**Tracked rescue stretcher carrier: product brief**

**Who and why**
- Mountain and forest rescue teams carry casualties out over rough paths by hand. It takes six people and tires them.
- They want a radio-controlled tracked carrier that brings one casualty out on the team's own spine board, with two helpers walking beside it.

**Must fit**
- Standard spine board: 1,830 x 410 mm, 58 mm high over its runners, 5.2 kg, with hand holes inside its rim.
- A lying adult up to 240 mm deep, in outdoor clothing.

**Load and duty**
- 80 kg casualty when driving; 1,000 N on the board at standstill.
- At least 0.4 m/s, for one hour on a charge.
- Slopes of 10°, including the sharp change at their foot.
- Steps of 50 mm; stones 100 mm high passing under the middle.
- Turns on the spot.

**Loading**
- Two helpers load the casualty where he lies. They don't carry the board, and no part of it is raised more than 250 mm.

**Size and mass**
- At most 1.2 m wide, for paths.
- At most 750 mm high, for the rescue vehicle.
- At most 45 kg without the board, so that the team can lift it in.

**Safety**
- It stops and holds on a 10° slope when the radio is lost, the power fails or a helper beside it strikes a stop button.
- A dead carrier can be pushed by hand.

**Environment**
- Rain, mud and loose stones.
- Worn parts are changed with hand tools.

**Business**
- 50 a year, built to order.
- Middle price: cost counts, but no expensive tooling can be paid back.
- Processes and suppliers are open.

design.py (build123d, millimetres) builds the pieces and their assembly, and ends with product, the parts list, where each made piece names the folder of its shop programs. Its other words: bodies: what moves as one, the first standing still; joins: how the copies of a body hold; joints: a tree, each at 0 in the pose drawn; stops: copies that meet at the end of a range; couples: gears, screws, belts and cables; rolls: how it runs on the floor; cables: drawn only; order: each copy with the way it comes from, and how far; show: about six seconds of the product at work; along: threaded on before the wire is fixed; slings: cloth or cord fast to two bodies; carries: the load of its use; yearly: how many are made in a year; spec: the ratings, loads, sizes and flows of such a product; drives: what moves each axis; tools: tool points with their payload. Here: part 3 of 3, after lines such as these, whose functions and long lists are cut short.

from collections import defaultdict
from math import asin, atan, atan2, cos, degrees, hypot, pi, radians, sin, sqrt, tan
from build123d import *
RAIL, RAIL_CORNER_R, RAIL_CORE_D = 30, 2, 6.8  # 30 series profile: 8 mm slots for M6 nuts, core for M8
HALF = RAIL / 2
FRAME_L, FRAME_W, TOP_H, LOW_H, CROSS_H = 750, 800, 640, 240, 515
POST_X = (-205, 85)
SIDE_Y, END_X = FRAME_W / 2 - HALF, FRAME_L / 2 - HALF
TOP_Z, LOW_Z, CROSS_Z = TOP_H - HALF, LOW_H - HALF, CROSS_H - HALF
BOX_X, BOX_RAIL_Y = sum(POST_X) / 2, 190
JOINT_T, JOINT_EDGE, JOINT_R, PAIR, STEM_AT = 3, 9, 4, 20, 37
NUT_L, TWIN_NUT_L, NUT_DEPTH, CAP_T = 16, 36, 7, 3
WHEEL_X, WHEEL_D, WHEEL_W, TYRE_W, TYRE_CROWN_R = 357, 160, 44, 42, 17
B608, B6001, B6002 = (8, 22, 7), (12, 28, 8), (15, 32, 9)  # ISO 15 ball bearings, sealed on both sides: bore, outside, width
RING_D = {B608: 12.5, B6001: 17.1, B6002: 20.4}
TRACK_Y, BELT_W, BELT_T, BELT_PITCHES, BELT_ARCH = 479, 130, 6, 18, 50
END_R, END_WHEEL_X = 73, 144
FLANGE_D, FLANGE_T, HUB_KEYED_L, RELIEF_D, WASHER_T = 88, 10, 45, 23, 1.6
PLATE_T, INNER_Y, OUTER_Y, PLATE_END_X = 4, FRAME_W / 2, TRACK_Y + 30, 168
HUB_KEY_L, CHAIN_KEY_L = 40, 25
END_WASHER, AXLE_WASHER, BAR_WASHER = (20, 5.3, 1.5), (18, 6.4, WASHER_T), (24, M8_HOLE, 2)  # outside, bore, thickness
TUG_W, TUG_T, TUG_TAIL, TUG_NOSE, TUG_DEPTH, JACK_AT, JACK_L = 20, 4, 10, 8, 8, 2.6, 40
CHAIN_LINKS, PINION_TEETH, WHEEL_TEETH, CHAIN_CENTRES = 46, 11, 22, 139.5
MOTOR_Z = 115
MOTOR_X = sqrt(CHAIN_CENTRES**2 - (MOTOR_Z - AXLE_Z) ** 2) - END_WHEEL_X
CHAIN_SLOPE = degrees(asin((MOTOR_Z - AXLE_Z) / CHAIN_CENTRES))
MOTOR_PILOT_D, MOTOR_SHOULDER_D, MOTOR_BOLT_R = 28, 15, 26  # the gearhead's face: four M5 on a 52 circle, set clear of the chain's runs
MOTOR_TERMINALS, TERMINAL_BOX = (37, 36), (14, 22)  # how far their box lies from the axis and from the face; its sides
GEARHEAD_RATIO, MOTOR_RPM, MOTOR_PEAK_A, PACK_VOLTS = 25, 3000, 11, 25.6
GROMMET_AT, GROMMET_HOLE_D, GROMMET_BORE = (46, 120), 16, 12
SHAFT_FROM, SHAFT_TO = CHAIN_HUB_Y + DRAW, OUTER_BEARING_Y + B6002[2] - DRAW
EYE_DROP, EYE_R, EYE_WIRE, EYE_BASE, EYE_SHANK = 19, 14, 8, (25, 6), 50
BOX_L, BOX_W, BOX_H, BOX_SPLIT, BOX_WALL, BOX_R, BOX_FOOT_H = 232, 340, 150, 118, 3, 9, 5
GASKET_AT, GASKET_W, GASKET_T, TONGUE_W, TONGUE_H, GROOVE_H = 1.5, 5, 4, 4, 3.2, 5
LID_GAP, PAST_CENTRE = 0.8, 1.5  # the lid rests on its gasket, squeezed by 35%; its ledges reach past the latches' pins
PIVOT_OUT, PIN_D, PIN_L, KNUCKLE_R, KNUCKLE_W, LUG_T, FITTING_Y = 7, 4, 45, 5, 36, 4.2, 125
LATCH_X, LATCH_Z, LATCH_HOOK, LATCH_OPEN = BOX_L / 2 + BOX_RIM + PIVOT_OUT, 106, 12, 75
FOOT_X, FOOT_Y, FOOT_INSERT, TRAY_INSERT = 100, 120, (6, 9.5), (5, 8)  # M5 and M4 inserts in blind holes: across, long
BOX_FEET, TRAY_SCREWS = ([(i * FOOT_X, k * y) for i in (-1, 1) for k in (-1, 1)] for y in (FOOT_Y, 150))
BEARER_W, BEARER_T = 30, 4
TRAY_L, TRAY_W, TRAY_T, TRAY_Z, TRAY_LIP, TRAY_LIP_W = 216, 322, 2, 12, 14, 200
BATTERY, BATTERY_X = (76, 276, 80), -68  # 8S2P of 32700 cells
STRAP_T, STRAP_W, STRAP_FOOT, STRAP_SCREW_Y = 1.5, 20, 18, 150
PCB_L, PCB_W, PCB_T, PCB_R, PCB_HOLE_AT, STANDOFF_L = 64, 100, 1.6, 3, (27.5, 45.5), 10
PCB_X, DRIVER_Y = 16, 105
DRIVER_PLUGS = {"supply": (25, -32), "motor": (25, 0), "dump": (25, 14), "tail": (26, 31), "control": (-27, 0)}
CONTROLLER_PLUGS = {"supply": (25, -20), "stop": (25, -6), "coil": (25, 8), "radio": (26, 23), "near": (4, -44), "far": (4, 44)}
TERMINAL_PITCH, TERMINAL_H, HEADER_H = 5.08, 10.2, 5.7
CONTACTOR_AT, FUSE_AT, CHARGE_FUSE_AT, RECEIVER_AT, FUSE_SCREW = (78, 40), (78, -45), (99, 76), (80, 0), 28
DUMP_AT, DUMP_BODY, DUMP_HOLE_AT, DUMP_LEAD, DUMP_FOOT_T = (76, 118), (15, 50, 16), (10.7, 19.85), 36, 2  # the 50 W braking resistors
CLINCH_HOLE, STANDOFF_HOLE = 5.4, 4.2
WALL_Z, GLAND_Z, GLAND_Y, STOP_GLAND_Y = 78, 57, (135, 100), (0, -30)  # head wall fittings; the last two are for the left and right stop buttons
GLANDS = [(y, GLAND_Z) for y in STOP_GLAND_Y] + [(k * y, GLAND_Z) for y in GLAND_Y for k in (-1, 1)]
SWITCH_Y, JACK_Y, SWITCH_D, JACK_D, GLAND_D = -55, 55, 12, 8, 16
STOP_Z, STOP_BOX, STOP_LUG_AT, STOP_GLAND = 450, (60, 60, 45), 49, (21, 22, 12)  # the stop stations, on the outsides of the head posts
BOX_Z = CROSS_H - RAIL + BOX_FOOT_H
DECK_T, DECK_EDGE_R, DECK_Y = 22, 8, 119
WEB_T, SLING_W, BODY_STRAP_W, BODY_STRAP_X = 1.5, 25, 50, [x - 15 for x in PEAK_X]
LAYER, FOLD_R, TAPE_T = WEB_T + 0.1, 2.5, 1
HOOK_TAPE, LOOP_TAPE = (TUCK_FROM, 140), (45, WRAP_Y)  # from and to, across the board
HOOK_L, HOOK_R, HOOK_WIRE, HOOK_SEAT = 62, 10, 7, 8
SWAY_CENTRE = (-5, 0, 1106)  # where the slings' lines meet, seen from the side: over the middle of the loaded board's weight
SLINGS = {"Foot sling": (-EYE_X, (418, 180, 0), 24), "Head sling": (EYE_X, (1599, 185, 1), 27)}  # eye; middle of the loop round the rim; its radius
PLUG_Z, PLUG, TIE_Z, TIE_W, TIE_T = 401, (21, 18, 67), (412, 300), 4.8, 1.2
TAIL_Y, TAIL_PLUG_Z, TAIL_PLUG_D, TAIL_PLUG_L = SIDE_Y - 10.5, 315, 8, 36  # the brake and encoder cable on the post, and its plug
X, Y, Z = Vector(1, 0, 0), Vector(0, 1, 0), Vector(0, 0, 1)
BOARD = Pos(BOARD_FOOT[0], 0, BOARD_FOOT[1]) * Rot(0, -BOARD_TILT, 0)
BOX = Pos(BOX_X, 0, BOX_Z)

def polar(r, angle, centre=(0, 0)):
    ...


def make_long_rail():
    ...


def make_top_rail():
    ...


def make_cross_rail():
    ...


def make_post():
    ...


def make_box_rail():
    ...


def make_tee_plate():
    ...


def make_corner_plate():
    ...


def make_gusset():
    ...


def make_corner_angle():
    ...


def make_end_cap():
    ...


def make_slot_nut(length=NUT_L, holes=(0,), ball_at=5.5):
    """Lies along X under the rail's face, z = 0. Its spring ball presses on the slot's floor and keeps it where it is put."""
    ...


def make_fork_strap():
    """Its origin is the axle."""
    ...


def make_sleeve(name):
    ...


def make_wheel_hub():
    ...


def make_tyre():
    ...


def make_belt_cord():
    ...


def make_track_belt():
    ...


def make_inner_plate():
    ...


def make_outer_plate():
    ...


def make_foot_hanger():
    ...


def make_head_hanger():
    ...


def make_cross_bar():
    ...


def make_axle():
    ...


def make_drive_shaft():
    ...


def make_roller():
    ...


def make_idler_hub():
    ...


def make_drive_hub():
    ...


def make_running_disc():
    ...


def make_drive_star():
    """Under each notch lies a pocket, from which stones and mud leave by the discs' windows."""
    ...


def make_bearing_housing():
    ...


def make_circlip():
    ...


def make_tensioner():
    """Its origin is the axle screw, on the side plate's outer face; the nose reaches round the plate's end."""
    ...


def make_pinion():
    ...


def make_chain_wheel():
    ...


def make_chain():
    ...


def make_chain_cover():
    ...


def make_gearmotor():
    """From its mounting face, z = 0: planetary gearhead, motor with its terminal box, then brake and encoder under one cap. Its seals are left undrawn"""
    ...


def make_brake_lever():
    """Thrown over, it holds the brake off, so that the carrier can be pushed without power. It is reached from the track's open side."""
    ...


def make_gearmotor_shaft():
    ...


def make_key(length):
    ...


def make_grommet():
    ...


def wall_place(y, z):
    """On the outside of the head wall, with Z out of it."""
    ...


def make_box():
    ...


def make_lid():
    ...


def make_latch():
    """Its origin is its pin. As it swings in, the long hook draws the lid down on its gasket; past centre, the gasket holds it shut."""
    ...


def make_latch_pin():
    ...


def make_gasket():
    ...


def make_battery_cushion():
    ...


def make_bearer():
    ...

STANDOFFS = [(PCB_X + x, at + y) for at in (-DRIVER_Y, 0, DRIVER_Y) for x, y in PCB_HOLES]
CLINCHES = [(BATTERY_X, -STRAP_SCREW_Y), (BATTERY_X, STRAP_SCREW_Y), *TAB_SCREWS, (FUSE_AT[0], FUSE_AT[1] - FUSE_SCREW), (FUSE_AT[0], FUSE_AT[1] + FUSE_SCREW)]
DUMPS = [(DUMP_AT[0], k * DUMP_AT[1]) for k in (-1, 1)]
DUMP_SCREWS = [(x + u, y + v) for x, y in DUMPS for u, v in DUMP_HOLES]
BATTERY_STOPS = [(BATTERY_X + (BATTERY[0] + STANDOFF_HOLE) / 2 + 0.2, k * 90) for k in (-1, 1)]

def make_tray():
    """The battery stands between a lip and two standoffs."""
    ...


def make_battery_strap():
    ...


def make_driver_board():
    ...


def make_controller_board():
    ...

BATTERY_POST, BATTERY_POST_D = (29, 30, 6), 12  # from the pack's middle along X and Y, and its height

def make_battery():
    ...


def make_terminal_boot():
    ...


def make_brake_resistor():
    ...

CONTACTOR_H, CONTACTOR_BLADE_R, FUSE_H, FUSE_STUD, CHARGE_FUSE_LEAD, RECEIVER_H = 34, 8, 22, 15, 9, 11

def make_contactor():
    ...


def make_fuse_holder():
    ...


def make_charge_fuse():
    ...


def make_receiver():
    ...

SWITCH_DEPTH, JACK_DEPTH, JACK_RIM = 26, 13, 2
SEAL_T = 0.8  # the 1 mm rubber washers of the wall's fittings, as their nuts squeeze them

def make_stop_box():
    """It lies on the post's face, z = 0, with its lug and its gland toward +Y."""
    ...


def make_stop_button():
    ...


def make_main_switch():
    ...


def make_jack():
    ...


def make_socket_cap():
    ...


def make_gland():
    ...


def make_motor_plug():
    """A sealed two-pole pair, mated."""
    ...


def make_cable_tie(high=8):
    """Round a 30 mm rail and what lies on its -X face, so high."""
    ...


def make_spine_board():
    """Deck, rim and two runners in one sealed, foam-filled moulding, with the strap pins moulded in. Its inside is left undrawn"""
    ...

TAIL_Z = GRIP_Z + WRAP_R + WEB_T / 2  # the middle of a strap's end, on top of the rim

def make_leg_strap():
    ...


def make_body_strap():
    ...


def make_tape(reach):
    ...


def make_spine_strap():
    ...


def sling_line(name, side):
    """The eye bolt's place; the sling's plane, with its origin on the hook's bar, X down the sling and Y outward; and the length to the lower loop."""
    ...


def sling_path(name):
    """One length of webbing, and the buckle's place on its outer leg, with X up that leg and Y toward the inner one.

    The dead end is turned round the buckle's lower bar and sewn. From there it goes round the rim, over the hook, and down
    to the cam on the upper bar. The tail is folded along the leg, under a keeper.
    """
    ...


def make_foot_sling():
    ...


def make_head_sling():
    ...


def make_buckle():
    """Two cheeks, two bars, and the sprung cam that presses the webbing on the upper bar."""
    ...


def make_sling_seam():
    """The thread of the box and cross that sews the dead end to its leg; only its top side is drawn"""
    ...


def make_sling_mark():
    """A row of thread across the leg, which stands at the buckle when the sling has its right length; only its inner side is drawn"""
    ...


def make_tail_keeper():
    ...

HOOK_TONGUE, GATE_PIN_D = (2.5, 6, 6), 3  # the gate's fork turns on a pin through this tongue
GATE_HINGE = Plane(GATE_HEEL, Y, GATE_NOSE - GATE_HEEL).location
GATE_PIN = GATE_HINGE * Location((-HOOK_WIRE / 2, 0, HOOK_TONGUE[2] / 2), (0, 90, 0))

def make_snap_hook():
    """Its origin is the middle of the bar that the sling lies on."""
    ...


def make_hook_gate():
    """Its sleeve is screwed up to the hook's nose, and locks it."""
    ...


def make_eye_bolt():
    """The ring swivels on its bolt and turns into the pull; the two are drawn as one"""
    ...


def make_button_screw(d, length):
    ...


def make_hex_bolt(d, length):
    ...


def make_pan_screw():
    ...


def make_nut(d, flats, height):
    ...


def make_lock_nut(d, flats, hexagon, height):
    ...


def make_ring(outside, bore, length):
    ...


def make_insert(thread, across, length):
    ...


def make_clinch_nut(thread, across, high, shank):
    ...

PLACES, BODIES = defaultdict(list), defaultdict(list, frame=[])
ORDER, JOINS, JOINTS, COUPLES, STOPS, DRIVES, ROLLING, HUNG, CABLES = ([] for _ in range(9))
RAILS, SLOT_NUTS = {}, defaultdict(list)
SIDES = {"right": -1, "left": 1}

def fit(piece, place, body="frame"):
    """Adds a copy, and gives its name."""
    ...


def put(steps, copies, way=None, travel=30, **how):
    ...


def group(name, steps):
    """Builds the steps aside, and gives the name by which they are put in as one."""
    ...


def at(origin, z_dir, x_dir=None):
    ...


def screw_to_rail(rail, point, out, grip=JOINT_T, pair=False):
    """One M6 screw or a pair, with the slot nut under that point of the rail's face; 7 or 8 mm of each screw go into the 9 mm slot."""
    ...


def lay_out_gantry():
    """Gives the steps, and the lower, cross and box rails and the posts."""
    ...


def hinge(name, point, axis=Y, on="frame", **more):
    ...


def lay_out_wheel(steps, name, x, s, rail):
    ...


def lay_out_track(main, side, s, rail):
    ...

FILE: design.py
def lay_out_box(steps, rails):
    deck, tray, lid = TRAY_Z + TRAY_T, [], []
    on_tray = lambda xy, up=0: BOX * Pos(*xy, deck + up)
    on_wall = lambda y, z: BOX * wall_place(y, z)
    in_wall = lambda y, z: on_wall(y, z) * Pos(0, 0, -BOX_WALL) * Rot(180, 0, 0)
    out = Plane(wall_place(0, 0)).z_dir

    put(tray, plate := fit("Tray", BOX * Pos(0, 0, TRAY_Z)))
    pressed = [fit("Standoff", on_tray(xy, -TRAY_T)) for xy in STANDOFFS + BATTERY_STOPS] + [fit("Clinch nut", on_tray(xy, -TRAY_T) * Rot(180, 0, 0)) for xy in CLINCHES]
    pressed += [fit("Clinch nut M3", on_tray(xy, -TRAY_T) * Rot(180, 0, 0)) for xy in DUMP_SCREWS]
    put(tray, pressed, -Z, 15)
    JOINS.extend([name, plate, "press"] for name in pressed)
    boards = [("Driver board", -DRIVER_Y), ("Controller board", 0), ("Driver board", DRIVER_Y)]
    put(tray, [fit(piece, on_tray((PCB_X, y), STANDOFF_L - TRAY_T)) for piece, y in boards], Z, 20)
    put(tray, [fit("Board screw", on_tray(xy, STANDOFF_L - TRAY_T + PCB_T)) for xy in STANDOFFS], Z, 10)
    put(tray, [fit("Contactor", on_tray(CONTACTOR_AT)), fit("Fuse holder", on_tray(FUSE_AT)), fit("Charge fuse", on_tray(CHARGE_FUSE_AT)), receiver := fit("Receiver", on_tray(RECEIVER_AT))], Z, 40)
    JOINS.append([receiver, plate, "glue"])  # double-sided foam tape
    put(tray, [fit("Screw M4x8", on_tray(xy, 2)) for xy in CLINCHES[2:]], Z, 40)
    put(tray, [fit("Brake resistor", on_tray(xy)) for xy in DUMPS], Z, 40)
    put(tray, [fit("Board screw", on_tray(xy, DUMP_FOOT_T)) for xy in DUMP_SCREWS], Z, 40)

    put(case := [], box := fit("Box", BOX))
    under = lambda xy, down=0: BOX * Pos(*xy, -BOX_FOOT_H - down) * Rot(180, 0, 0)
    put(case, lower := [fit("Insert M5", under(xy)) for xy in BOX_FEET], -Z, 15)
    put(case, upper := [fit("Insert M4", on_tray(xy, -TRAY_T)) for xy in TRAY_SCREWS], Z, 15)
    JOINS.extend([insert, box, "press"] for insert in lower + upper)  # knurled, and melted in with a hot tip
    put(steps, [fit("Bearer", BOX * Pos(k * FOOT_X, 0, -BOX_FOOT_H - BEARER_T)) for k in (-1, 1)], -Z, 10)
    put(steps, [screw for s, rail in rails.items() for k in (-1, 1) for screw in screw_to_rail(rail, Vector(BOX_X + k * FOOT_X, s * BOX_RAIL_Y, CROSS_H - RAIL), -Z, BEARER_T)], -Z, 15)
    put(steps, group("box", case), Z, 60)
    put(steps, [fit("Screw M5x12", under(xy, BEARER_T)) for xy in BOX_FEET], -Z, 15)
    put(steps, group("tray", tray), Z, BOX_SPLIT)
    put(steps, [fit("Screw M4x8", on_tray(xy)) for xy in TRAY_SCREWS], Z, 15)
    outside = [("Gland", yz) for yz in GLANDS] + [("Charge socket", (JACK_Y, WALL_Z))]
    on_seal = lambda y, z: on_wall(y, z) * Pos(0, 0, SEAL_T)
    put(steps, [fit(f"{piece} seal", on_wall(*yz)) for piece, yz in outside], out, 20)
    put(steps, fittings := [fit(piece, on_seal(*yz)) for piece, yz in outside], out, 45)
    put(steps, [fit(f"{piece} nut", in_wall(*yz)) for piece, yz in outside] + [fit("Main switch", on_wall(SWITCH_Y, WALL_Z))], -out, 45)
    put(steps, [fit("Switch seal", on_wall(SWITCH_Y, WALL_Z)), cap := fit("Socket cap", on_seal(JACK_Y, WALL_Z) * Pos(0, 0, JACK_RIM))], out, 35)
    JOINS.append([cap, fittings[-1], "press"])
    put(steps, fit("Switch nut", on_seal(SWITCH_Y, WALL_Z)), out, 35)
    put(steps, battery := fit("Battery", on_tray((BATTERY_X, 0))), Z, BOX_SPLIT)
    put(steps, boots := [fit("Terminal boot", on_tray((BATTERY_X + BATTERY_POST[0], k * BATTERY_POST[1]), BATTERY[2])) for k in (-1, 1)], Z, 20)
    JOINS.extend([boot, battery, "press"] for boot in boots)
    put(steps, cushion := fit("Battery cushion", on_tray((BATTERY_X, 0), BATTERY[2])), Z, 40)
    JOINS.append([cushion, battery, "glue"])
    put(steps, fit("Battery strap", on_tray((BATTERY_X, 0))), Z, BOX_SPLIT)
    put(steps, [fit("Screw M4x8", on_tray(xy, STRAP_T)) for xy in CLINCHES[:2]], Z, 15)

    put(lid, cover := fit("Lid", BOX * Pos(0, 0, LID_GAP), "lid"))
    put(lid, gasket := fit("Gasket", BOX * Pos(0, 0, BOX_SPLIT + LID_GAP + GROOVE_H - GASKET_T), "lid"), -Z, 20)
    JOINS.append([gasket, cover, "glue"])
    put(steps, group("lid", lid), Z, 30)
    latches = {}
    for end, k in (("foot", -1), ("head", 1)):
        for side, s in SIDES.items():
            pivot, name = BOX.position + Vector(k * LATCH_X, s * FITTING_Y, LATCH_Z), f"{side} {end} latch"
            put(steps, latch := fit("Latch", at(pivot, Z, X * -k), name), X * k, 20)
            put(steps, pin := fit("Latch pin", at(pivot - Y * (s * PIN_L / 2), Y * s)), Y * s, PIN_L + 5)
            JOINS.append([pin, box, "press"])
            hinge(name, pivot, Y * k, range=[0, LATCH_OPEN], holds_by=[latch, cover])
            STOPS.append({"joint": name, "at": LATCH_OPEN, "between": [latch, box]})
            latches[name] = LATCH_OPEN
    JOINTS.append({"name": "lid", "type": "slide", "on": "frame", "moves": "lid", "at": BOX.position + Z * BOX_SPLIT, "axis": Z, "range": [0, 60], "after": latches, "comes_out": True, "holds_by": "hand"})


def lay_out_leads(steps, posts, cross):
    for s in (-1, 1):
        post, x = posts[POST_X[1], s], POST_X[1]
        put(steps, [plug := fit("Motor plug", Pos(x - HALF - PLUG[0] / 2, s * SIDE_Y, PLUG_Z)), fit("Tail plug", Pos(x - HALF - 4, s * TAIL_Y, TAIL_PLUG_Z - TAIL_PLUG_L / 2))], -X, 20)
        ties = [fit(piece, Pos(x, s * SIDE_Y, z)) for piece, z in zip(("Plug tie", "Cable tie"), TIE_Z)] + [fit("Cable tie", at(Vector(x, s * 250, CROSS_Z), Y, -Z))]
        put(steps, ties, in_place="tied")
        JOINS.extend([[ties[0], post, "tie"], [plug, post, "glue"], [ties[1], post, "tie"], [ties[2], cross[x], "tie"]])  # double-sided foam tape under the plug's upper half
        station = at(Vector(x, s * FRAME_W / 2, STOP_Z), Y * s, X * -s)  # outside the frame, where a helper who walks beside it can strike it
        put(steps, [fit("Stop box", station), fit("Stop button", station * Pos(0, 0, STOP_BOX[2]))], Y * s, 20)
        put(steps, screw_to_rail(post, station.position + Z * STOP_LUG_AT, Y * s, pair=True), Y * s, 15)


def lead(d, colour, *points):
    """A cable along straight runs through the points, with bends of a little over three diameters' radius."""
    points = [Vector(p) for p in points]
    ways = [(b - a).normalized() for a, b in zip(points, points[1:])]
    through = [(points[0], ways[0])]
    for corner, before, after in zip(points[1:], ways, ways[1:]):
        back = 3.2 * d * tan(radians(before.get_angle(after)) / 2)
        through += [(corner - before * back, before), (corner + after * back, after)] if back > 0.01 else [(corner, after)]
    CABLES.append({"d": d, "finish": f"{colour} rubber", "through": [["frame", point, way] for point, way in through + [(points[-1], ways[-1])]]})


def lay_out_wiring():
    power, thin, deck = 3.5, 1.6, TRAY_Z + TRAY_T
    in_box = lambda d, colour, *points: lead(d, colour, *(BOX.position + Vector(p) for p in points))
    pad = lambda plugs, name, y, pole=0: (PCB_X + plugs[name][0], y + plugs[name][1] + pole * TERMINAL_PITCH / 2, TRAY_Z + STANDOFF_L + PCB_T + (TERMINAL_H if pole or name in ("motor", "stop") else HEADER_H))
    over = lambda point, z: (*point[:2], z)
    span = lambda d, colour, a, b, z: in_box(d, colour, a, over(a, z), over(b, z), b)
    plus, minus = [(BATTERY_X + BATTERY_POST[0], k * BATTERY_POST[1], deck + BATTERY[2] + BATTERY_POST[2]) for k in (-1, 1)]
    fuse_in, fuse_out = [(FUSE_AT[0], FUSE_AT[1] + k * FUSE_STUD, deck + FUSE_H) for k in (1, -1)]
    contact_out, coil_b, contact_in, coil_a = [(*polar(CONTACTOR_BLADE_R, 90 * k, CONTACTOR_AT), deck + CONTACTOR_H) for k in range(4)]
    switch_x, jack_x = (wall_place(0, WALL_Z).position.X - depth for depth in (SWITCH_DEPTH, JACK_DEPTH - SEAL_T))
    controller = lambda name, pole=0: pad(CONTROLLER_PLUGS, name, 0, pole)

    span(power, "red", plus, fuse_in, 118)
    in_box(power, "red", fuse_out, over(fuse_out, WALL_Z - 9), (switch_x, fuse_out[1], WALL_Z - 9))
    in_box(power, "red", (switch_x, SWITCH_Y, WALL_Z + 9), (contact_in[0], SWITCH_Y, WALL_Z + 9), over(contact_in, WALL_Z + 9), contact_in)
    in_box(power, "red", (switch_x, SWITCH_Y - 4, WALL_Z + 9), (62, SWITCH_Y - 4, WALL_Z + 9), over(controller("supply", 1), WALL_Z + 9), controller("supply", 1))
    span(power, "black", minus, controller("supply", -1), 118)
    for k, coil, z in ((-1, coil_b, 62), (1, coil_a, 56)):
        span(thin, "blue", controller("coil", k), coil, z)
    z, rail_z, past_post = BOX_Z + GLAND_Z, CROSS_H + 4, POST_X[1] + STOP_GLAND[0]
    for s, gland in zip((1, -1), STOP_GLAND_Y):
        start, stop_x, stop_y = BOX.position + Vector(controller("stop", s)), POST_X[1] + s * STOP_GLAND[0], s * (FRAME_W / 2 + STOP_GLAND[1])
        to_station = [(130, gland, z), (130, s * 178, z), (96, s * 232, rail_z), (96, s * 274, rail_z), (past_post, s * 320, rail_z), (past_post, stop_y, rail_z)]
        if s < 0:  # the right box faces the other way, so its gland lies toward the foot end
            to_station.append((stop_x, stop_y, rail_z))
        to_station.append((stop_x, stop_y, STOP_Z + STOP_BOX[1] / 2 + STOP_GLAND[2]))
        lead(4.5, "black", start, over(tuple(start), z), (BOX_X + 92, gland, z), (BOX_X + BOX_L / 2, gland, z), *to_station)
    span(2.5, "grey", controller("radio"), (*RECEIVER_AT, deck + RECEIVER_H), 46)
    charge_in, charge_out = [(CHARGE_FUSE_AT[0], CHARGE_FUSE_AT[1] + k * CHARGE_FUSE_LEAD, deck + FUSE_H) for k in (-1, 1)]
    tap = (fuse_out[0] + 3, fuse_out[1] + 2, fuse_out[2])
    in_box(power, "red", tap, over(tap, 52), (charge_in[0], -30, 52), over(charge_in, 52), charge_in)
    in_box(thin, "red", (jack_x, JACK_Y + 2, WALL_Z), (90, JACK_Y + 2, WALL_Z), (90, charge_out[1], WALL_Z - 14), over(charge_out, WALL_Z - 28), charge_out)
    in_box(thin, "black", (jack_x, JACK_Y - 2, WALL_Z), (60, JACK_Y - 2, WALL_Z), (60, JACK_Y - 2, 124), over(minus, 124), minus)
    for s in (-1, 1):
        driver = lambda name, pole=0: pad(DRIVER_PLUGS, name, s * DRIVER_Y, pole)
        span(power, "red", contact_out, driver("supply", 1), 84 - 20 * s)
        span(power, "black", minus, driver("supply", -1), 128 - 5 * s)
        span(4.5, "grey", controller("far" if s > 0 else "near"), driver("control"), 50)
        for k in (-1, 1):
            span(2, "white", driver("dump", k), (DUMP_AT[0], s * DUMP_AT[1] + k * (DUMP_LEAD - 2), deck + DUMP_BODY[2] / 2 + 1), 46)
        post_x, plug_x, y = POST_X[1] - HALF - 4, POST_X[1] - HALF - PLUG[0] / 2, lambda value: s * value
        end_x, end_z = polar(MOTOR_TERMINALS[0], CHAIN_SLOPE, (MOTOR_X, MOTOR_Z))
        to_grommet = lambda dx, dz: [(GROMMET_AT[0] + dx, y(355 + dz), 264), *[(GROMMET_AT[0] + dx, y(out), GROMMET_AT[1] + dz) for out in (355 + dz, 409)]]
        to_motor = lambda dx, dz, up: to_grommet(dx, dz) + [(end_x, y(INNER_Y + MOTOR_TERMINALS[1] - back), end_z + up) for back in (7, 0)]
        for name, d, gland in (("motor", 7, min(y(g) for g in GLAND_Y)), ("tail", 4.5, max(y(g) for g in GLAND_Y))):
            start, z, outer = BOX.position + Vector(driver(name)), BOX_Z + GLAND_Z, abs(gland) == max(GLAND_Y)
            bend_x, lane_x, lane_z = (106, 80, CROSS_H + 4) if outer else (118, 89, CROSS_H + 4)
            path = [start, over(tuple(start), z), (BOX_X + 92, gland, z), (BOX_X + BOX_L / 2, gland, z), (bend_x, gland, z), (bend_x, y(178), z), (lane_x, y(232), lane_z), (lane_x, y(274), lane_z), (50, y(308), lane_z)]
            if name == "motor":
                lead(d, "black", *path, (50, y(342), 490), (plug_x, y(SIDE_Y), 462), (plug_x, y(SIDE_Y), PLUG_Z + PLUG[2] / 2))
            else:
                lead(d, "black", *path, (50, y(330), 488), (post_x, y(TAIL_Y - 2), 450), (post_x, y(TAIL_Y - 2), 365), (post_x, y(TAIL_Y), 345), (post_x, y(TAIL_Y), TAIL_PLUG_Z + TAIL_PLUG_L / 2))
                lead(d, "black", (post_x, y(TAIL_Y), TAIL_PLUG_Z - TAIL_PLUG_L / 2), (post_x, y(TAIL_Y), 288), *to_motor(0, -3, -6))
        for k, colour in ((1, "red"), (-1, "black")):
            down_post = [(at_x, y(SIDE_Y + 3.6 * k), at_z) for at_x, at_z in ((plug_x, PLUG_Z - PLUG[2] / 2), (plug_x, 350), (post_x, 330), (post_x, 290))]
            lead(power, colour, *down_post, *to_motor(-2.2 * k, 2.5, 4 + 3 * k))


STRAP_COLOURS = {"Shin strap": "#7d4fd6", "Thigh strap": "#1479d8", "Hip strap": "#d8d21c", "Waist strap": "#f2601e", "Chest strap": "#1c1c1e"}
LEG_STRAPS = ("Shin strap", "Thigh strap")


def lay_out_board(main):
    steps, body = [], "sway"
    put(steps, board := fit("Spine board", BOARD, body))
    straps = []
    for piece, x in zip(STRAP_COLOURS, BODY_STRAP_X):
        put(own := [], strap := fit(piece, BOARD * Pos(x, 0, 0), body))
        for angle in (0, 180):
            under_end = BOARD * Pos(x, 0, TAIL_Z - WEB_T / 2) * Rot(0, 0, angle)
            put(own, tapes := [fit("Loop tape", under_end, body), fit("Hook tape", under_end * Pos(0, 0, -TAPE_T), body)], X, BODY_STRAP_W + 10)
            JOINS.extend([tape, strap, "sew"] for tape in tapes)
        put(steps, group(piece, own), in_place="threaded")
        straps.append(strap)
    put(steps, spine := fit("Spine strap", BOARD * Pos((BODY_STRAP_X[0] + BODY_STRAP_X[-1]) / 2, 0, DECK_T / 2 + WEB_T), body), Z, 30)
    JOINS.extend([[strap, board, "linked"] for strap in straps] + [[spine, strap, "sew"] for strap in straps])
    webbing = []
    for piece in SLINGS:
        for s in (-1, 1):
            eye, place, _ = sling_line(piece, s)
            upright = place if Plane(place).z_dir.Z < 0 else place * Rot(180, 0, 0)  # the gate is on the hook's upper side
            hanging = Plane(upright)
            put(own := [], hook := fit("Snap hook", upright))
            put(own, bolt := fit("Eye bolt", eye), path=[hanging.x_dir * 11 - hanging.z_dir * 2, hanging.x_dir * 6 - hanging.z_dir * 14, hanging.z_dir * -50])
            put(own, gate := fit("Hook gate", upright), Plane(upright * GATE_HINGE).y_dir, 25)  # the hook is bought with its gate in, which springs aside for the eye
            put(own, pin := fit("Gate pin", upright * GATE_PIN), hanging.y_dir, 10)
            put(own, fit("Eye spacer", Pos(eye.position)), Z, EYE_SHANK + 5)
            put(main, group(f"{hook} in its eye", own), -Z, EYE_SHANK + 5)
            put(main, fit("Eye nut", Pos(eye.position.X, eye.position.Y, TOP_H + JOINT_T)), Z, 20)
            put(webbing, loop := fit(piece, place), in_place="threaded")
            put(webbing, buckle := fit("Buckle", on_leg := place * sling_path(piece)[1]), along=loop)
            put(webbing, [seam := fit("Sling seam", on_leg), mark := fit("Sling mark", on_leg), keeper := fit("Tail keeper", on_leg)], in_place="threaded")
            JOINS.extend([[hook, bolt, "linked"], [pin, gate, "press"], [buckle, loop, "clamp"], [seam, loop, "sew"], [mark, loop, "sew"], [keeper, loop, "sew"]])
            HUNG.append([loop, "frame", body])
    put(main, group("board", steps), -Plane(BOARD).x_dir, 1300)
    main.extend(webbing)
    hinge(body, SWAY_CENTRE, slack=True)  # on its four slings the board also swings sideways; it is raised and lowered an end at a time at the buckles


def lay_out():
    steps, low, cross, under_box, posts = lay_out_gantry()
    lay_out_box(steps, under_box)
    for side, s in SIDES.items():
        lay_out_track(steps, side, s, low[s])
        for end, k in (("foot", -1), ("head", 1)):
            lay_out_wheel(steps, f"{side} {end} wheel", k * WHEEL_X, s, low[s])
    lay_out_leads(steps, posts, cross)
    lay_out_wiring()
    lay_out_board(steps)
    for rail, axis in RAILS.items():  # all nuts slide into a rail before its ends are closed
        group(rail, [{"put": [rail]}, {"put": SLOT_NUTS[rail], "from": axis, "travel": FRAME_L + 20}])
    ORDER.extend(steps)


def copies(piece, shape):
    return [place * shape for place in PLACES[piece]]


lay_out()

if __name__ == "__main__":
    short_strap, long_strap = make_leg_strap(), make_body_strap()
    assembly = Compound(children=[
        *copies("Long rail", make_long_rail()),  # Long rail
        *copies("Top rail", make_top_rail()),  # Top rail
        *copies("Cross rail", make_cross_rail()),  # Cross rail
        *copies("Post", make_post()),  # Post
        *copies("Box rail", make_box_rail()),  # Box rail
        *copies("Tee plate", make_tee_plate()),  # Tee plate
        *copies("Corner plate", make_corner_plate()),  # Corner plate
        *copies("Gusset", make_gusset()),  # Gusset
        *copies("Corner angle", make_corner_angle()),  # Corner angle
        *copies("End cap", make_end_cap()),  # End cap
        *copies("Slot nut", make_slot_nut()),  # Slot nut
        *copies("Twin slot nut", make_slot_nut(TWIN_NUT_L, (-PAIR / 2, PAIR / 2), 0)),  # Twin slot nut
        *copies("Eye nut", make_lock_nut(8, 13, 6.8, 9.2)),  # Eye nut
        *copies("Fork strap", make_fork_strap()),  # Fork strap
        *copies("Fork spacer", make_sleeve("Fork spacer")),  # Fork spacer
        *copies("Wheel hub", make_wheel_hub()),  # Wheel hub
        *copies("Tyre", make_tyre()),  # Tyre
        *copies("Wheel sleeve", make_sleeve("Wheel sleeve")),  # Wheel sleeve
        *copies("Wheel collar", make_sleeve("Wheel collar")),  # Wheel collar
        *copies("Axle bolt", make_hex_bolt(8, 80)),  # Axle bolt
        *copies("Long nut", make_nut(8, 13, 24)),  # Long nut
        *copies("Bearing 608 inner ring", make_ring(RING_D[B608], B608[0], B608[2])),  # Bearing 608 inner ring
        *copies("Bearing 608 outer ring", make_ring(B608[1], RING_D[B608] + 0.6, B608[2])),  # Bearing 608 outer ring
        *copies("Track belt", make_track_belt()),  # Track belt
        *copies("Belt cord", make_belt_cord()),  # Belt cord
        *copies("Inner plate", make_inner_plate()),  # Inner plate
        *copies("Outer plate", make_outer_plate()),  # Outer plate
        *copies("Foot hanger", make_foot_hanger()),  # Foot hanger
        *copies("Head hanger", make_head_hanger()),  # Head hanger
        *copies("Cross bar", make_cross_bar()),  # Cross bar
        *copies("Hanger sleeve", make_sleeve("Hanger sleeve")),  # Hanger sleeve
        *copies("Axle", make_axle()),  # Axle
        *copies("Roller", make_roller()),  # Roller
        *copies("Idler hub", make_idler_hub()),  # Idler hub
        *copies("Running disc", make_running_disc()),  # Running disc
        *copies("Drive star", make_drive_star()),  # Drive star
        *copies("Drive hub", make_drive_hub()),  # Drive hub
        *copies("Drive shaft", make_drive_shaft()),  # Drive shaft
        *copies("Bearing housing", make_bearing_housing()),  # Bearing housing

        *copies("Circlip", make_circlip()),  # Circlip
        *copies("Bearing sleeve", make_sleeve("Bearing sleeve")),  # Bearing sleeve
        *copies("Axle collar", make_sleeve("Axle collar")),  # Axle collar
        *copies("Hub sleeve", make_sleeve("Hub sleeve")),  # Hub sleeve
        *copies("Chain wheel collar", make_sleeve("Chain wheel collar")),  # Chain wheel collar
        *copies("Tensioner", make_tensioner()),  # Tensioner
        *copies("Pinion", make_pinion()),  # Pinion
        *copies("Chain wheel", make_chain_wheel()),  # Chain wheel
        *copies("Chain", make_chain()),  # Chain
        *copies("Chain cover", make_chain_cover()),  # Chain cover
        *copies("Gearmotor", make_gearmotor()),  # Gearmotor
        *copies("Gearmotor shaft", make_gearmotor_shaft()),  # Gearmotor shaft
        *copies("Brake lever", make_brake_lever()),  # Brake lever
        *copies("Hub key", make_key(HUB_KEY_L)),  # Hub key
        *copies("Chain wheel key", make_key(CHAIN_KEY_L)),  # Chain wheel key
        *copies("End washer", make_ring(*END_WASHER)),  # End washer
        *copies("Axle washer", make_ring(*AXLE_WASHER)),  # Axle washer
        *copies("Bar washer", make_ring(*BAR_WASHER)),  # Bar washer
        *copies("Grommet", make_grommet()),  # Grommet
        *copies("Bearing 6001 inner ring", make_ring(RING_D[B6001], B6001[0], B6001[2])),  # Bearing 6001 inner ring
        *copies("Bearing 6001 outer ring", make_ring(B6001[1], RING_D[B6001] + 0.6, B6001[2])),  # Bearing 6001 outer ring
        *copies("Bearing 6002 inner ring", make_ring(RING_D[B6002], B6002[0], B6002[2])),  # Bearing 6002 inner ring
        *copies("Bearing 6002 outer ring", make_ring(B6002[1], RING_D[B6002] + 0.6, B6002[2])),  # Bearing 6002 outer ring
        *copies("Jack screw", make_hex_bolt(5, JACK_L)),  # Jack screw
        *copies("Jam nut M5", make_nut(5, 8, 2.5)),  # Jam nut M5
        *copies("Box", make_box()),  # Box
        *copies("Lid", make_lid()),  # Lid
        *copies("Latch", make_latch()),  # Latch
        *copies("Latch pin", make_latch_pin()),  # Latch pin
        *copies("Insert M5", make_insert(5, *FOOT_INSERT)),  # Insert M5
        *copies("Insert M4", make_insert(4, *TRAY_INSERT)),  # Insert M4
        *copies("Gasket", make_gasket()),  # Gasket
        *copies("Bearer", make_bearer()),  # Bearer
        *copies("Tray", make_tray()),  # Tray
        *copies("Battery", make_battery()),  # Battery
        *copies("Terminal boot", make_terminal_boot()),  # Terminal boot
        *copies("Battery cushion", make_battery_cushion()),  # Battery cushion
        *copies("Battery strap", make_battery_strap()),  # Battery strap
        *copies("Driver board", make_driver_board()),  # Driver board
        *copies("Controller board", make_controller_board()),  # Controller board
        *copies("Contactor", make_contactor()),  # Contactor
        *copies("Fuse holder", make_fuse_holder()),  # Fuse holder
        *copies("Charge fuse", make_charge_fuse()),  # Charge fuse
        *copies("Receiver", make_receiver()),  # Receiver
        *copies("Brake resistor", make_brake_resistor()),  # Brake resistor
        *copies("Stop button", make_stop_button()),  # Stop button
        *copies("Stop box", make_stop_box()),  # Stop box
        *copies("Main switch", make_main_switch()),  # Main switch
        *copies("Switch seal", make_ring(SWITCH_D + 5, SWITCH_D, SEAL_T)),  # Switch seal
        *copies("Charge socket seal", make_ring(JACK_D + 4, JACK_D, SEAL_T)),  # Charge socket seal
        *copies("Gland seal", make_ring(GLAND_D + 4, GLAND_D, SEAL_T)),  # Gland seal
        *copies("Switch nut", make_nut(SWITCH_D, 15, 2.5)),  # Switch nut
        *copies("Charge socket", make_jack()),  # Charge socket
        *copies("Charge socket nut", make_nut(JACK_D, 13, 4)),  # Charge socket nut
        *copies("Socket cap", make_socket_cap()),  # Socket cap
        *copies("Gland", make_gland()),  # Gland
        *copies("Gland nut", make_nut(GLAND_D, 22, 5)),  # Gland nut
        *copies("Standoff", make_ring(STANDOFF_HOLE, 3, STANDOFF_L)),  # Standoff
        *copies("Clinch nut", make_clinch_nut(4, 7.9, 2, CLINCH_HOLE)),  # Clinch nut
        *copies("Clinch nut M3", make_clinch_nut(3, 6.3, 1.5, STANDOFF_HOLE)),  # Clinch nut M3
        *copies("Board screw", make_pan_screw()),  # Board screw
        *copies("Motor plug", make_motor_plug()),  # Motor plug
        *copies("Tail plug", make_ring(TAIL_PLUG_D, 0, TAIL_PLUG_L)),  # Tail plug
        *copies("Cable tie", make_cable_tie()),  # Cable tie
        *copies("Plug tie", make_cable_tie(PLUG[0])),  # Plug tie
        *copies("Spine board", make_spine_board()),  # Spine board
        *copies("Shin strap", short_strap),  # Shin strap
        *copies("Thigh strap", short_strap),  # Thigh strap
        *copies("Hip strap", long_strap),  # Hip strap
        *copies("Waist strap", long_strap),  # Waist strap
        *copies("Chest strap", long_strap),  # Chest strap
        *copies("Hook tape", make_tape(HOOK_TAPE)),  # Hook tape
        *copies("Loop tape", make_tape(LOOP_TAPE)),  # Loop tape
        *copies("Spine strap", make_spine_strap()),  # Spine strap
        *copies("Foot sling", make_foot_sling()),  # Foot sling
        *copies("Head sling", make_head_sling()),  # Head sling
        *copies("Buckle", make_buckle()),  # Buckle
        *copies("Sling seam", make_sling_seam()),  # Sling seam
        *copies("Sling mark", make_sling_mark()),  # Sling mark
        *copies("Tail keeper", make_tail_keeper()),  # Tail keeper
        *copies("Snap hook", make_snap_hook()),  # Snap hook
        *copies("Hook gate", make_hook_gate()),  # Hook gate
        *copies("Gate pin", make_ring(GATE_PIN_D, 0, HOOK_WIRE)),  # Gate pin
        *copies("Eye bolt", make_eye_bolt()),  # Eye bolt
        *copies("Eye spacer", make_sleeve("Eye spacer")),  # Eye spacer
        *copies("Screw M4x8", make_button_screw(4, 8)),  # Screw M4x8
        *copies("Screw M4x10", make_button_screw(4, 10)),  # Screw M4x10
        *copies("Screw M5x12", make_button_screw(5, 12)),  # Screw M5x12
        *copies("Screw M6x10", make_button_screw(6, 10)),  # Screw M6x10
        *copies("Screw M6x12", make_button_screw(6, 12)),  # Screw M6x12
        *copies("Screw M6x14", make_button_screw(6, 14)),  # Screw M6x14
        *copies("Screw M6x16", make_button_screw(6, 16)),  # Screw M6x16
        *copies("Screw M6x40", make_button_screw(6, 40)),  # Screw M6x40
        *copies("Screw M6x55", make_button_screw(6, 55)),  # Screw M6x55
        *copies("Screw M8x20", make_button_screw(8, 20)),  # Screw M8x20
        *copies("Washer M6", make_ring(12, 6.4, WASHER_T)),  # Washer M6
        *copies("Lock nut M6", make_lock_nut(6, 10, 5.2, 7)),  # Lock nut M6
    ])


def made(material, finish, *names):
    return {name: {"folder": name.lower().replace(" ", "_"), "material": material, "finish": finish} for name in names}


def bought(name, what, material, finish, **more):
    return {name: {"bought": what, "material": material, "finish": finish, **more}}


def thread(d, pitch, start, end, male=False, xy=(0, 0)):
    return {"male": male, "d": d, "pitch": pitch, "from": [*xy, start], "to": [*xy, end]}


PROFILE, SHEET, BAR, STEEL, ACETAL = "aluminium 6063-T6", "aluminium 5052-H32", "aluminium 6061-T6", "structural steel S355", "acetal (POM)"
BRIGHT, BLACK, BLACK_PLASTIC, YELLOW, GREY = "aluminium", "#1e1f22 anodised aluminium", "#1b1b1d plastic", "#ecdc12 plastic", "#d5d6d8 plastic"
SNAP_HOOK = "snap hook 7 x 70 with screw-locked gate, working load 1.8 kN"
GEARMOTOR = "DC gear motor 24 V 130 W 3000 rpm 25:1 with spring-applied 0.5 Nm brake, hand release lever and two-channel encoder, all sealed to IP65, at most 144 long"
WHEEL = "castor wheel 160 x 44 with a solid rubber tyre and seats for 608 bearings, 100 kg"
STOP_STATION = "emergency stop button in its yellow box, latching, normally closed, 24 V 3 A, IP65"
TAPE = "sew-on hook and loop tape, 50 mm"
RUN = 600
RUN_TURN = degrees(RUN / (END_R + BELT_T / 2))

product = {
    "name": "Tracked rescue stretcher carrier",
    "yearly": 50,
    "pieces": {
        **made(PROFILE, BRIGHT, "Long rail", "Top rail", "Cross rail", "Post", "Box rail"),
        **made(SHEET, BRIGHT, "Tee plate", "Corner plate", "Corner angle", "Bearer", "Tray", "Battery strap"),
        **made(SHEET, BLACK, "Inner plate", "Outer plate"),
        **made(BAR, BRIGHT, "Fork spacer", "Wheel collar", "Wheel sleeve", "Eye spacer", "Foot hanger", "Head hanger"),
        **made(BAR, BLACK, "Bearing sleeve", "Axle collar", "Hub sleeve", "Chain wheel collar", "Hanger sleeve", "Drive hub", "Bearing housing", "Tensioner"),
        **made("aluminium 7075-T6", BLACK, "Axle", "Cross bar"),
        **made(ACETAL, BLACK_PLASTIC, "Roller", "Idler hub", "Running disc", "Drive star"),
        **made(STEEL, "zinc steel", "Fork strap"),
        **made("steel C45", "zinc steel", "Drive shaft", "Pinion", "Chain wheel"),
        **made("PA12", BLACK_PLASTIC, "Chain cover"),
        **made("rubber NR", "#2c2d2f rubber", "Track belt"),
        **made("foam", "black foam", "Battery cushion"),
        **made("FR4", "green", "Driver board", "Controller board"),
        **made("fabric", "#1c1c1e fabric", "Spine strap"),
        **made("fabric", "#ff5a10 fabric", "Foot sling", "Head sling"),
        **{name: {"folder": "leg_strap" if name in LEG_STRAPS else "body_strap", "material": "fabric", "finish": f"{colour} fabric"} for name, colour in STRAP_COLOURS.items()},
        **bought("Spine board", "spine board 1830 x 410, foam-filled polyethylene with moulded-in pins, 160 kg", "HDPE", YELLOW, grams=5200),
        **bought("Box", "enclosure base 340 x 232 x 118, IP66, its wall drilled to order", "ASA", GREY),
        **bought("Lid", "enclosure lid 340 x 232 x 32", "ASA", GREY),
        **bought("Latch", "over-centre latch for the enclosure", "PA6", GREY),
        **bought("Gasket", "foam gasket 5 x 4 for the enclosure's lid", "foam", "black foam"),
        **bought("Wheel hub", WHEEL, "PP", "#1450d0 plastic"), **bought("Tyre", WHEEL, "rubber EPDM", "#a4a6aa rubber"),
        **bought("Gusset", "die-cast corner bracket 30 x 30 with locating tabs, slot 8", "aluminium A380", BRIGHT),
        **bought("End cap", "end cap for 30 x 30 profile", "PA6", BLACK_PLASTIC),
        **bought("Slot nut", "slot nut M6 with retaining ball, slot 8", "steel", "zinc steel", threads=[thread(6, 1, -0.6, -NUT_DEPTH)]),
        **bought("Twin slot nut", "double slot nut M6 with retaining ball, slot 8, 20 mm centres", "steel", "zinc steel", threads=[thread(6, 1, -0.6, -NUT_DEPTH, xy=(k * PAIR / 2, 0)) for k in (-1, 1)]),
        **bought("Eye bolt", "swivel eye bolt M8 x 50, working load 3 kN in any direction", "stainless steel 304", "stainless steel", threads=[thread(8, 1.25, 0, -EYE_SHANK, True)]),
        **bought("Snap hook", SNAP_HOOK, "stainless steel 316", "stainless steel"), **bought("Hook gate", SNAP_HOOK, "stainless steel 316", "stainless steel"),
        **bought("Gate pin", SNAP_HOOK, "stainless steel 316", "stainless steel"),
        **bought("Buckle", "cam buckle clip for 25 mm webbing, 2.5 kN", "zinc", "black paint", grams=35),
        **bought("Sling seam", "bonded polyester sewing thread Tex 135, box and cross of 60 stitches, 5 kN", "fabric", "#ff5a10 fabric"),
        **bought("Sling mark", "bonded polyester sewing thread Tex 135, a row across the webbing", "fabric", "#1c1c1e fabric"),
        **bought("Tail keeper", "elastic keeper for 25 mm webbing", "fabric", "#ff5a10 fabric"),
        **bought("Hook tape", TAPE, "fabric", "#1c1c1e fabric"), **bought("Loop tape", TAPE, "fabric", "#1c1c1e fabric"),
        **bought("Long nut", "coupling nut DIN 6334 M8 x 24", "steel", "zinc steel", threads=[thread(8, 1.25, 0, 24)]),
        **bought("Belt cord", "endless woven aramid belt 50 x 1.2 x 1076", "fabric", "#2c2d2f fabric", grams=70),
        **bought("Chain", f"roller chain 06B-1, {CHAIN_LINKS} links", "steel", "blackened steel", grams=175),
        **bought("Gearmotor", GEARMOTOR, "steel", "black paint", grams=2400, threads=[thread(5, 0.8, 0, 12, xy=polar(MOTOR_BOLT_R, 90 * k)) for k in range(4)]),
        **bought("Gearmotor shaft", GEARMOTOR, "steel", "steel", grams=60, threads=[thread(5, 0.8, SHAFT_FROM - INNER_Y, SHAFT_FROM - INNER_Y + 14)]),
        **bought("Brake lever", GEARMOTOR, "steel", "black paint", grams=20),
        **bought("Circlip", "circlip DIN 472 32 x 1.2", "spring steel", "blackened steel", flexible=True),
        **bought("Hub key", "parallel key DIN 6885 A 5 x 5 x 40", "steel C45", "steel"),
        **bought("Chain wheel key", "parallel key DIN 6885 A 5 x 5 x 25", "steel C45", "steel"),
        **bought("End washer", "wide washer 5.3 x 20 x 1.5", "steel", "zinc steel"),
        **bought("Axle washer", "large washer ISO 7093 M6", "steel", "zinc steel"),
        **bought("Bar washer", "large washer ISO 7093 M8", "steel", "zinc steel"),
        **bought("Grommet", "rubber grommet 16 x 12", "rubber", "black rubber"),
        **bought("Battery", "LiFePO4 battery pack 25.6 V 12 Ah with protection board and thermistor", "ABS", "#2b4fa0 plastic", grams=2500),
        **bought("Terminal boot", "rubber boot for a 12 mm battery terminal", "rubber", "black rubber"),
        **bought("Brake resistor", "wire-wound resistor 22 ohm 50 W in an aluminium case", "aluminium", "#c9a23a anodised aluminium", grams=32),
        **bought("Contactor", "power relay 24 V coil, 40 A contact", "PA6", BLACK_PLASTIC, grams=40),
        **bought("Fuse holder", "MIDI fuse 30 A in its holder", "PA6", BLACK_PLASTIC, grams=35),
        **bought("Charge fuse", "mini blade fuse 5 A in its holder", "PA6", BLACK_PLASTIC, grams=10),
        **bought("Receiver", "radio receiver 2.4 GHz, 5 V, serial output with failsafe", "ABS", BLACK_PLASTIC, grams=12),
        **bought("Stop box", STOP_STATION, "PC", YELLOW, grams=90), **bought("Stop button", STOP_STATION, "PA6", "#d01818 plastic", grams=25),
        **bought("Main switch", "toggle switch 24 V 30 A, 12 mm bush, IP65", "PA6", BLACK_PLASTIC, grams=30, threads=[thread(SWITCH_D, 1, -BOX_WALL, 8, True)]),
        **bought("Switch seal", "sealing washer 12 x 17 x 1, EPDM", "rubber EPDM", "black rubber"),
        **bought("Charge socket seal", "sealing washer 8 x 12 x 1, EPDM", "rubber EPDM", "black rubber"),
        **bought("Gland seal", "sealing washer 16 x 20 x 1, EPDM", "rubber EPDM", "black rubber"),
        **bought("Socket cap", "dust plug for a 5.5 mm socket", "rubber EPDM", "black rubber"),
        **bought("Latch pin", "grooved pin ISO 8745 4 x 45", "stainless steel 304", "stainless steel"),
        **bought("Switch nut", "panel nut M12 x 1", "brass", "chrome", threads=[thread(SWITCH_D, 1, 0, 2.5)]),
        **bought("Gland nut", "gland lock nut M16 x 1.5", "PA6", BLACK_PLASTIC, threads=[thread(GLAND_D, 1.5, 0, 5)]),
        **bought("Motor plug", "sealed two-pole plug and socket, DT series, IP67, 13 A", "PA6", BLACK_PLASTIC, grams=20),
        **bought("Tail plug", "sealed snap-in plug and socket, 8 mm, six poles, 1.5 A", "PA6", BLACK_PLASTIC, grams=6),
        **bought("Cable tie", "cable tie 4.8 x 200", "PA6", BLACK_PLASTIC, flexible=True),
        **bought("Plug tie", "cable tie 4.8 x 250", "PA6", BLACK_PLASTIC, flexible=True),
        **{f"Bearing {size} {ring} ring": {"bought": f"BEARING {size}"} for size in (608, 6001, 6002) for ring in ("inner", "outer")},
        # Every screw and nut in metal that has no lock nut is set with medium thread locker.
        **{name: {"bought": "ISO7380 " + name.split()[1], "finish": "stainless steel"} for name in PLACES if name.startswith("Screw M")},
        "Axle bolt": {"bought": "ISO4017 M8x80"}, "Jack screw": {"bought": "ISO4017 M5x40"}, "Board screw": {"bought": "ISO7045 M3x6"},
        "Jam nut M5": {"bought": "ISO4035 M5"}, "Lock nut M6": {"bought": "ISO7040 M6"}, "Eye nut": {"bought": "ISO7040 M8"}, "Washer M6": {"bought": "ISO7089 M6"}, "Charge socket nut": {"bought": "ISO4035 M8x1"},
        "Insert M5": {"bought": "INSERT M5x9.5"}, "Insert M4": {"bought": "INSERT M4x8"}, "Standoff": {"bought": "STANDOFF M3x10"}, "Clinch nut": {"bought": "CLINCH M4"}, "Clinch nut M3": {"bought": "CLINCH M3"},
        "Gland": {"bought": "GLAND M16"}, "Charge socket": {"bought": "JACK 5.5x2.1"},
    },
    "bodies": BODIES,
    "joins": JOINS,
    "joints": JOINTS,
    "stops": STOPS,
    "couples": COUPLES,
    "drives": DRIVES,
    "slings": HUNG,
    "rolls": {"along": [1, 0, 0], "wheels": ROLLING},  # it runs and steers on its two belts; these wheels stand clear, and touch when it pitches
    "tools": [{"on": "Spine board-1", "at": (BOARD * Pos(1020, 0, DECK_T / 2)).position, "payload_kg": 80}],
    "carries": [{"on": ["Spine board-1"], "newtons": 1000}],
    # Rails: the 25.6 V pack, through the 30 A fuse and the main switch, feeds the controller (fused at 1.1 A; it makes 5 V, 0.5 A, for the
    #   processor and the receiver) and, through the 40 A relay, both drivers (fused at 15 A each; each makes 12 V for its gates and 5 V).
    # Relay: the controller first charges the drivers through 47 ohm each, and closes it only when their rail is up. It reads that rail, so it
    #   sees a welded contact.
    # Motors: each on its driver's synchronous H-bridge, 6.5 A rated and 11 A peak, by a 2 x 2 mm2 cable through a gland to the plug on the head
    #   post. Comparators shut the bridge at 12 A either way, driving or braking, without the processor.
    # Braking resistors (22 ohm, 50 W): each on its driver, which switches it in at 32 V when the pack takes no charge.
    # Brakes (24 V, 0.27 A, applied without current) and encoders: each on its driver's six-way plug, by a thin cable through the second gland.
    # Stop buttons: in series, each on a two-core cable through its own gland. One core of each goes to the controller's stop terminal, and the
    #   other two are crimped together. This loop feeds the relay's coil and, through the ten-way leads, both brakes and each driver's gate enable,
    #   so either button cuts the drives twice and applies the brakes without the processor.
    # Receiver: by a three-way lead to the controller, which also drops the relay when the radio is lost. Charge socket: behind its own 5 A fuse.
    "cables": CABLES,
    "order": ORDER,
    "show": [
        {"move": {"roll": RUN, "left track": RUN_TURN, "right track": RUN_TURN, "sway": 1}, "seconds": 2.5},
        {"move": {"sway": -1}, "seconds": 0.6},
        {"move": {"sway": 0}, "seconds": 0.6},
        {"move": {"roll": 0, "left track": 0, "right track": 0}, "seconds": 2.5},
    ],
    "spec": {"grams": 38000, "volts": PACK_VOLTS, "watts": 260, "run_hours": 1},  # the mass is an estimate
}
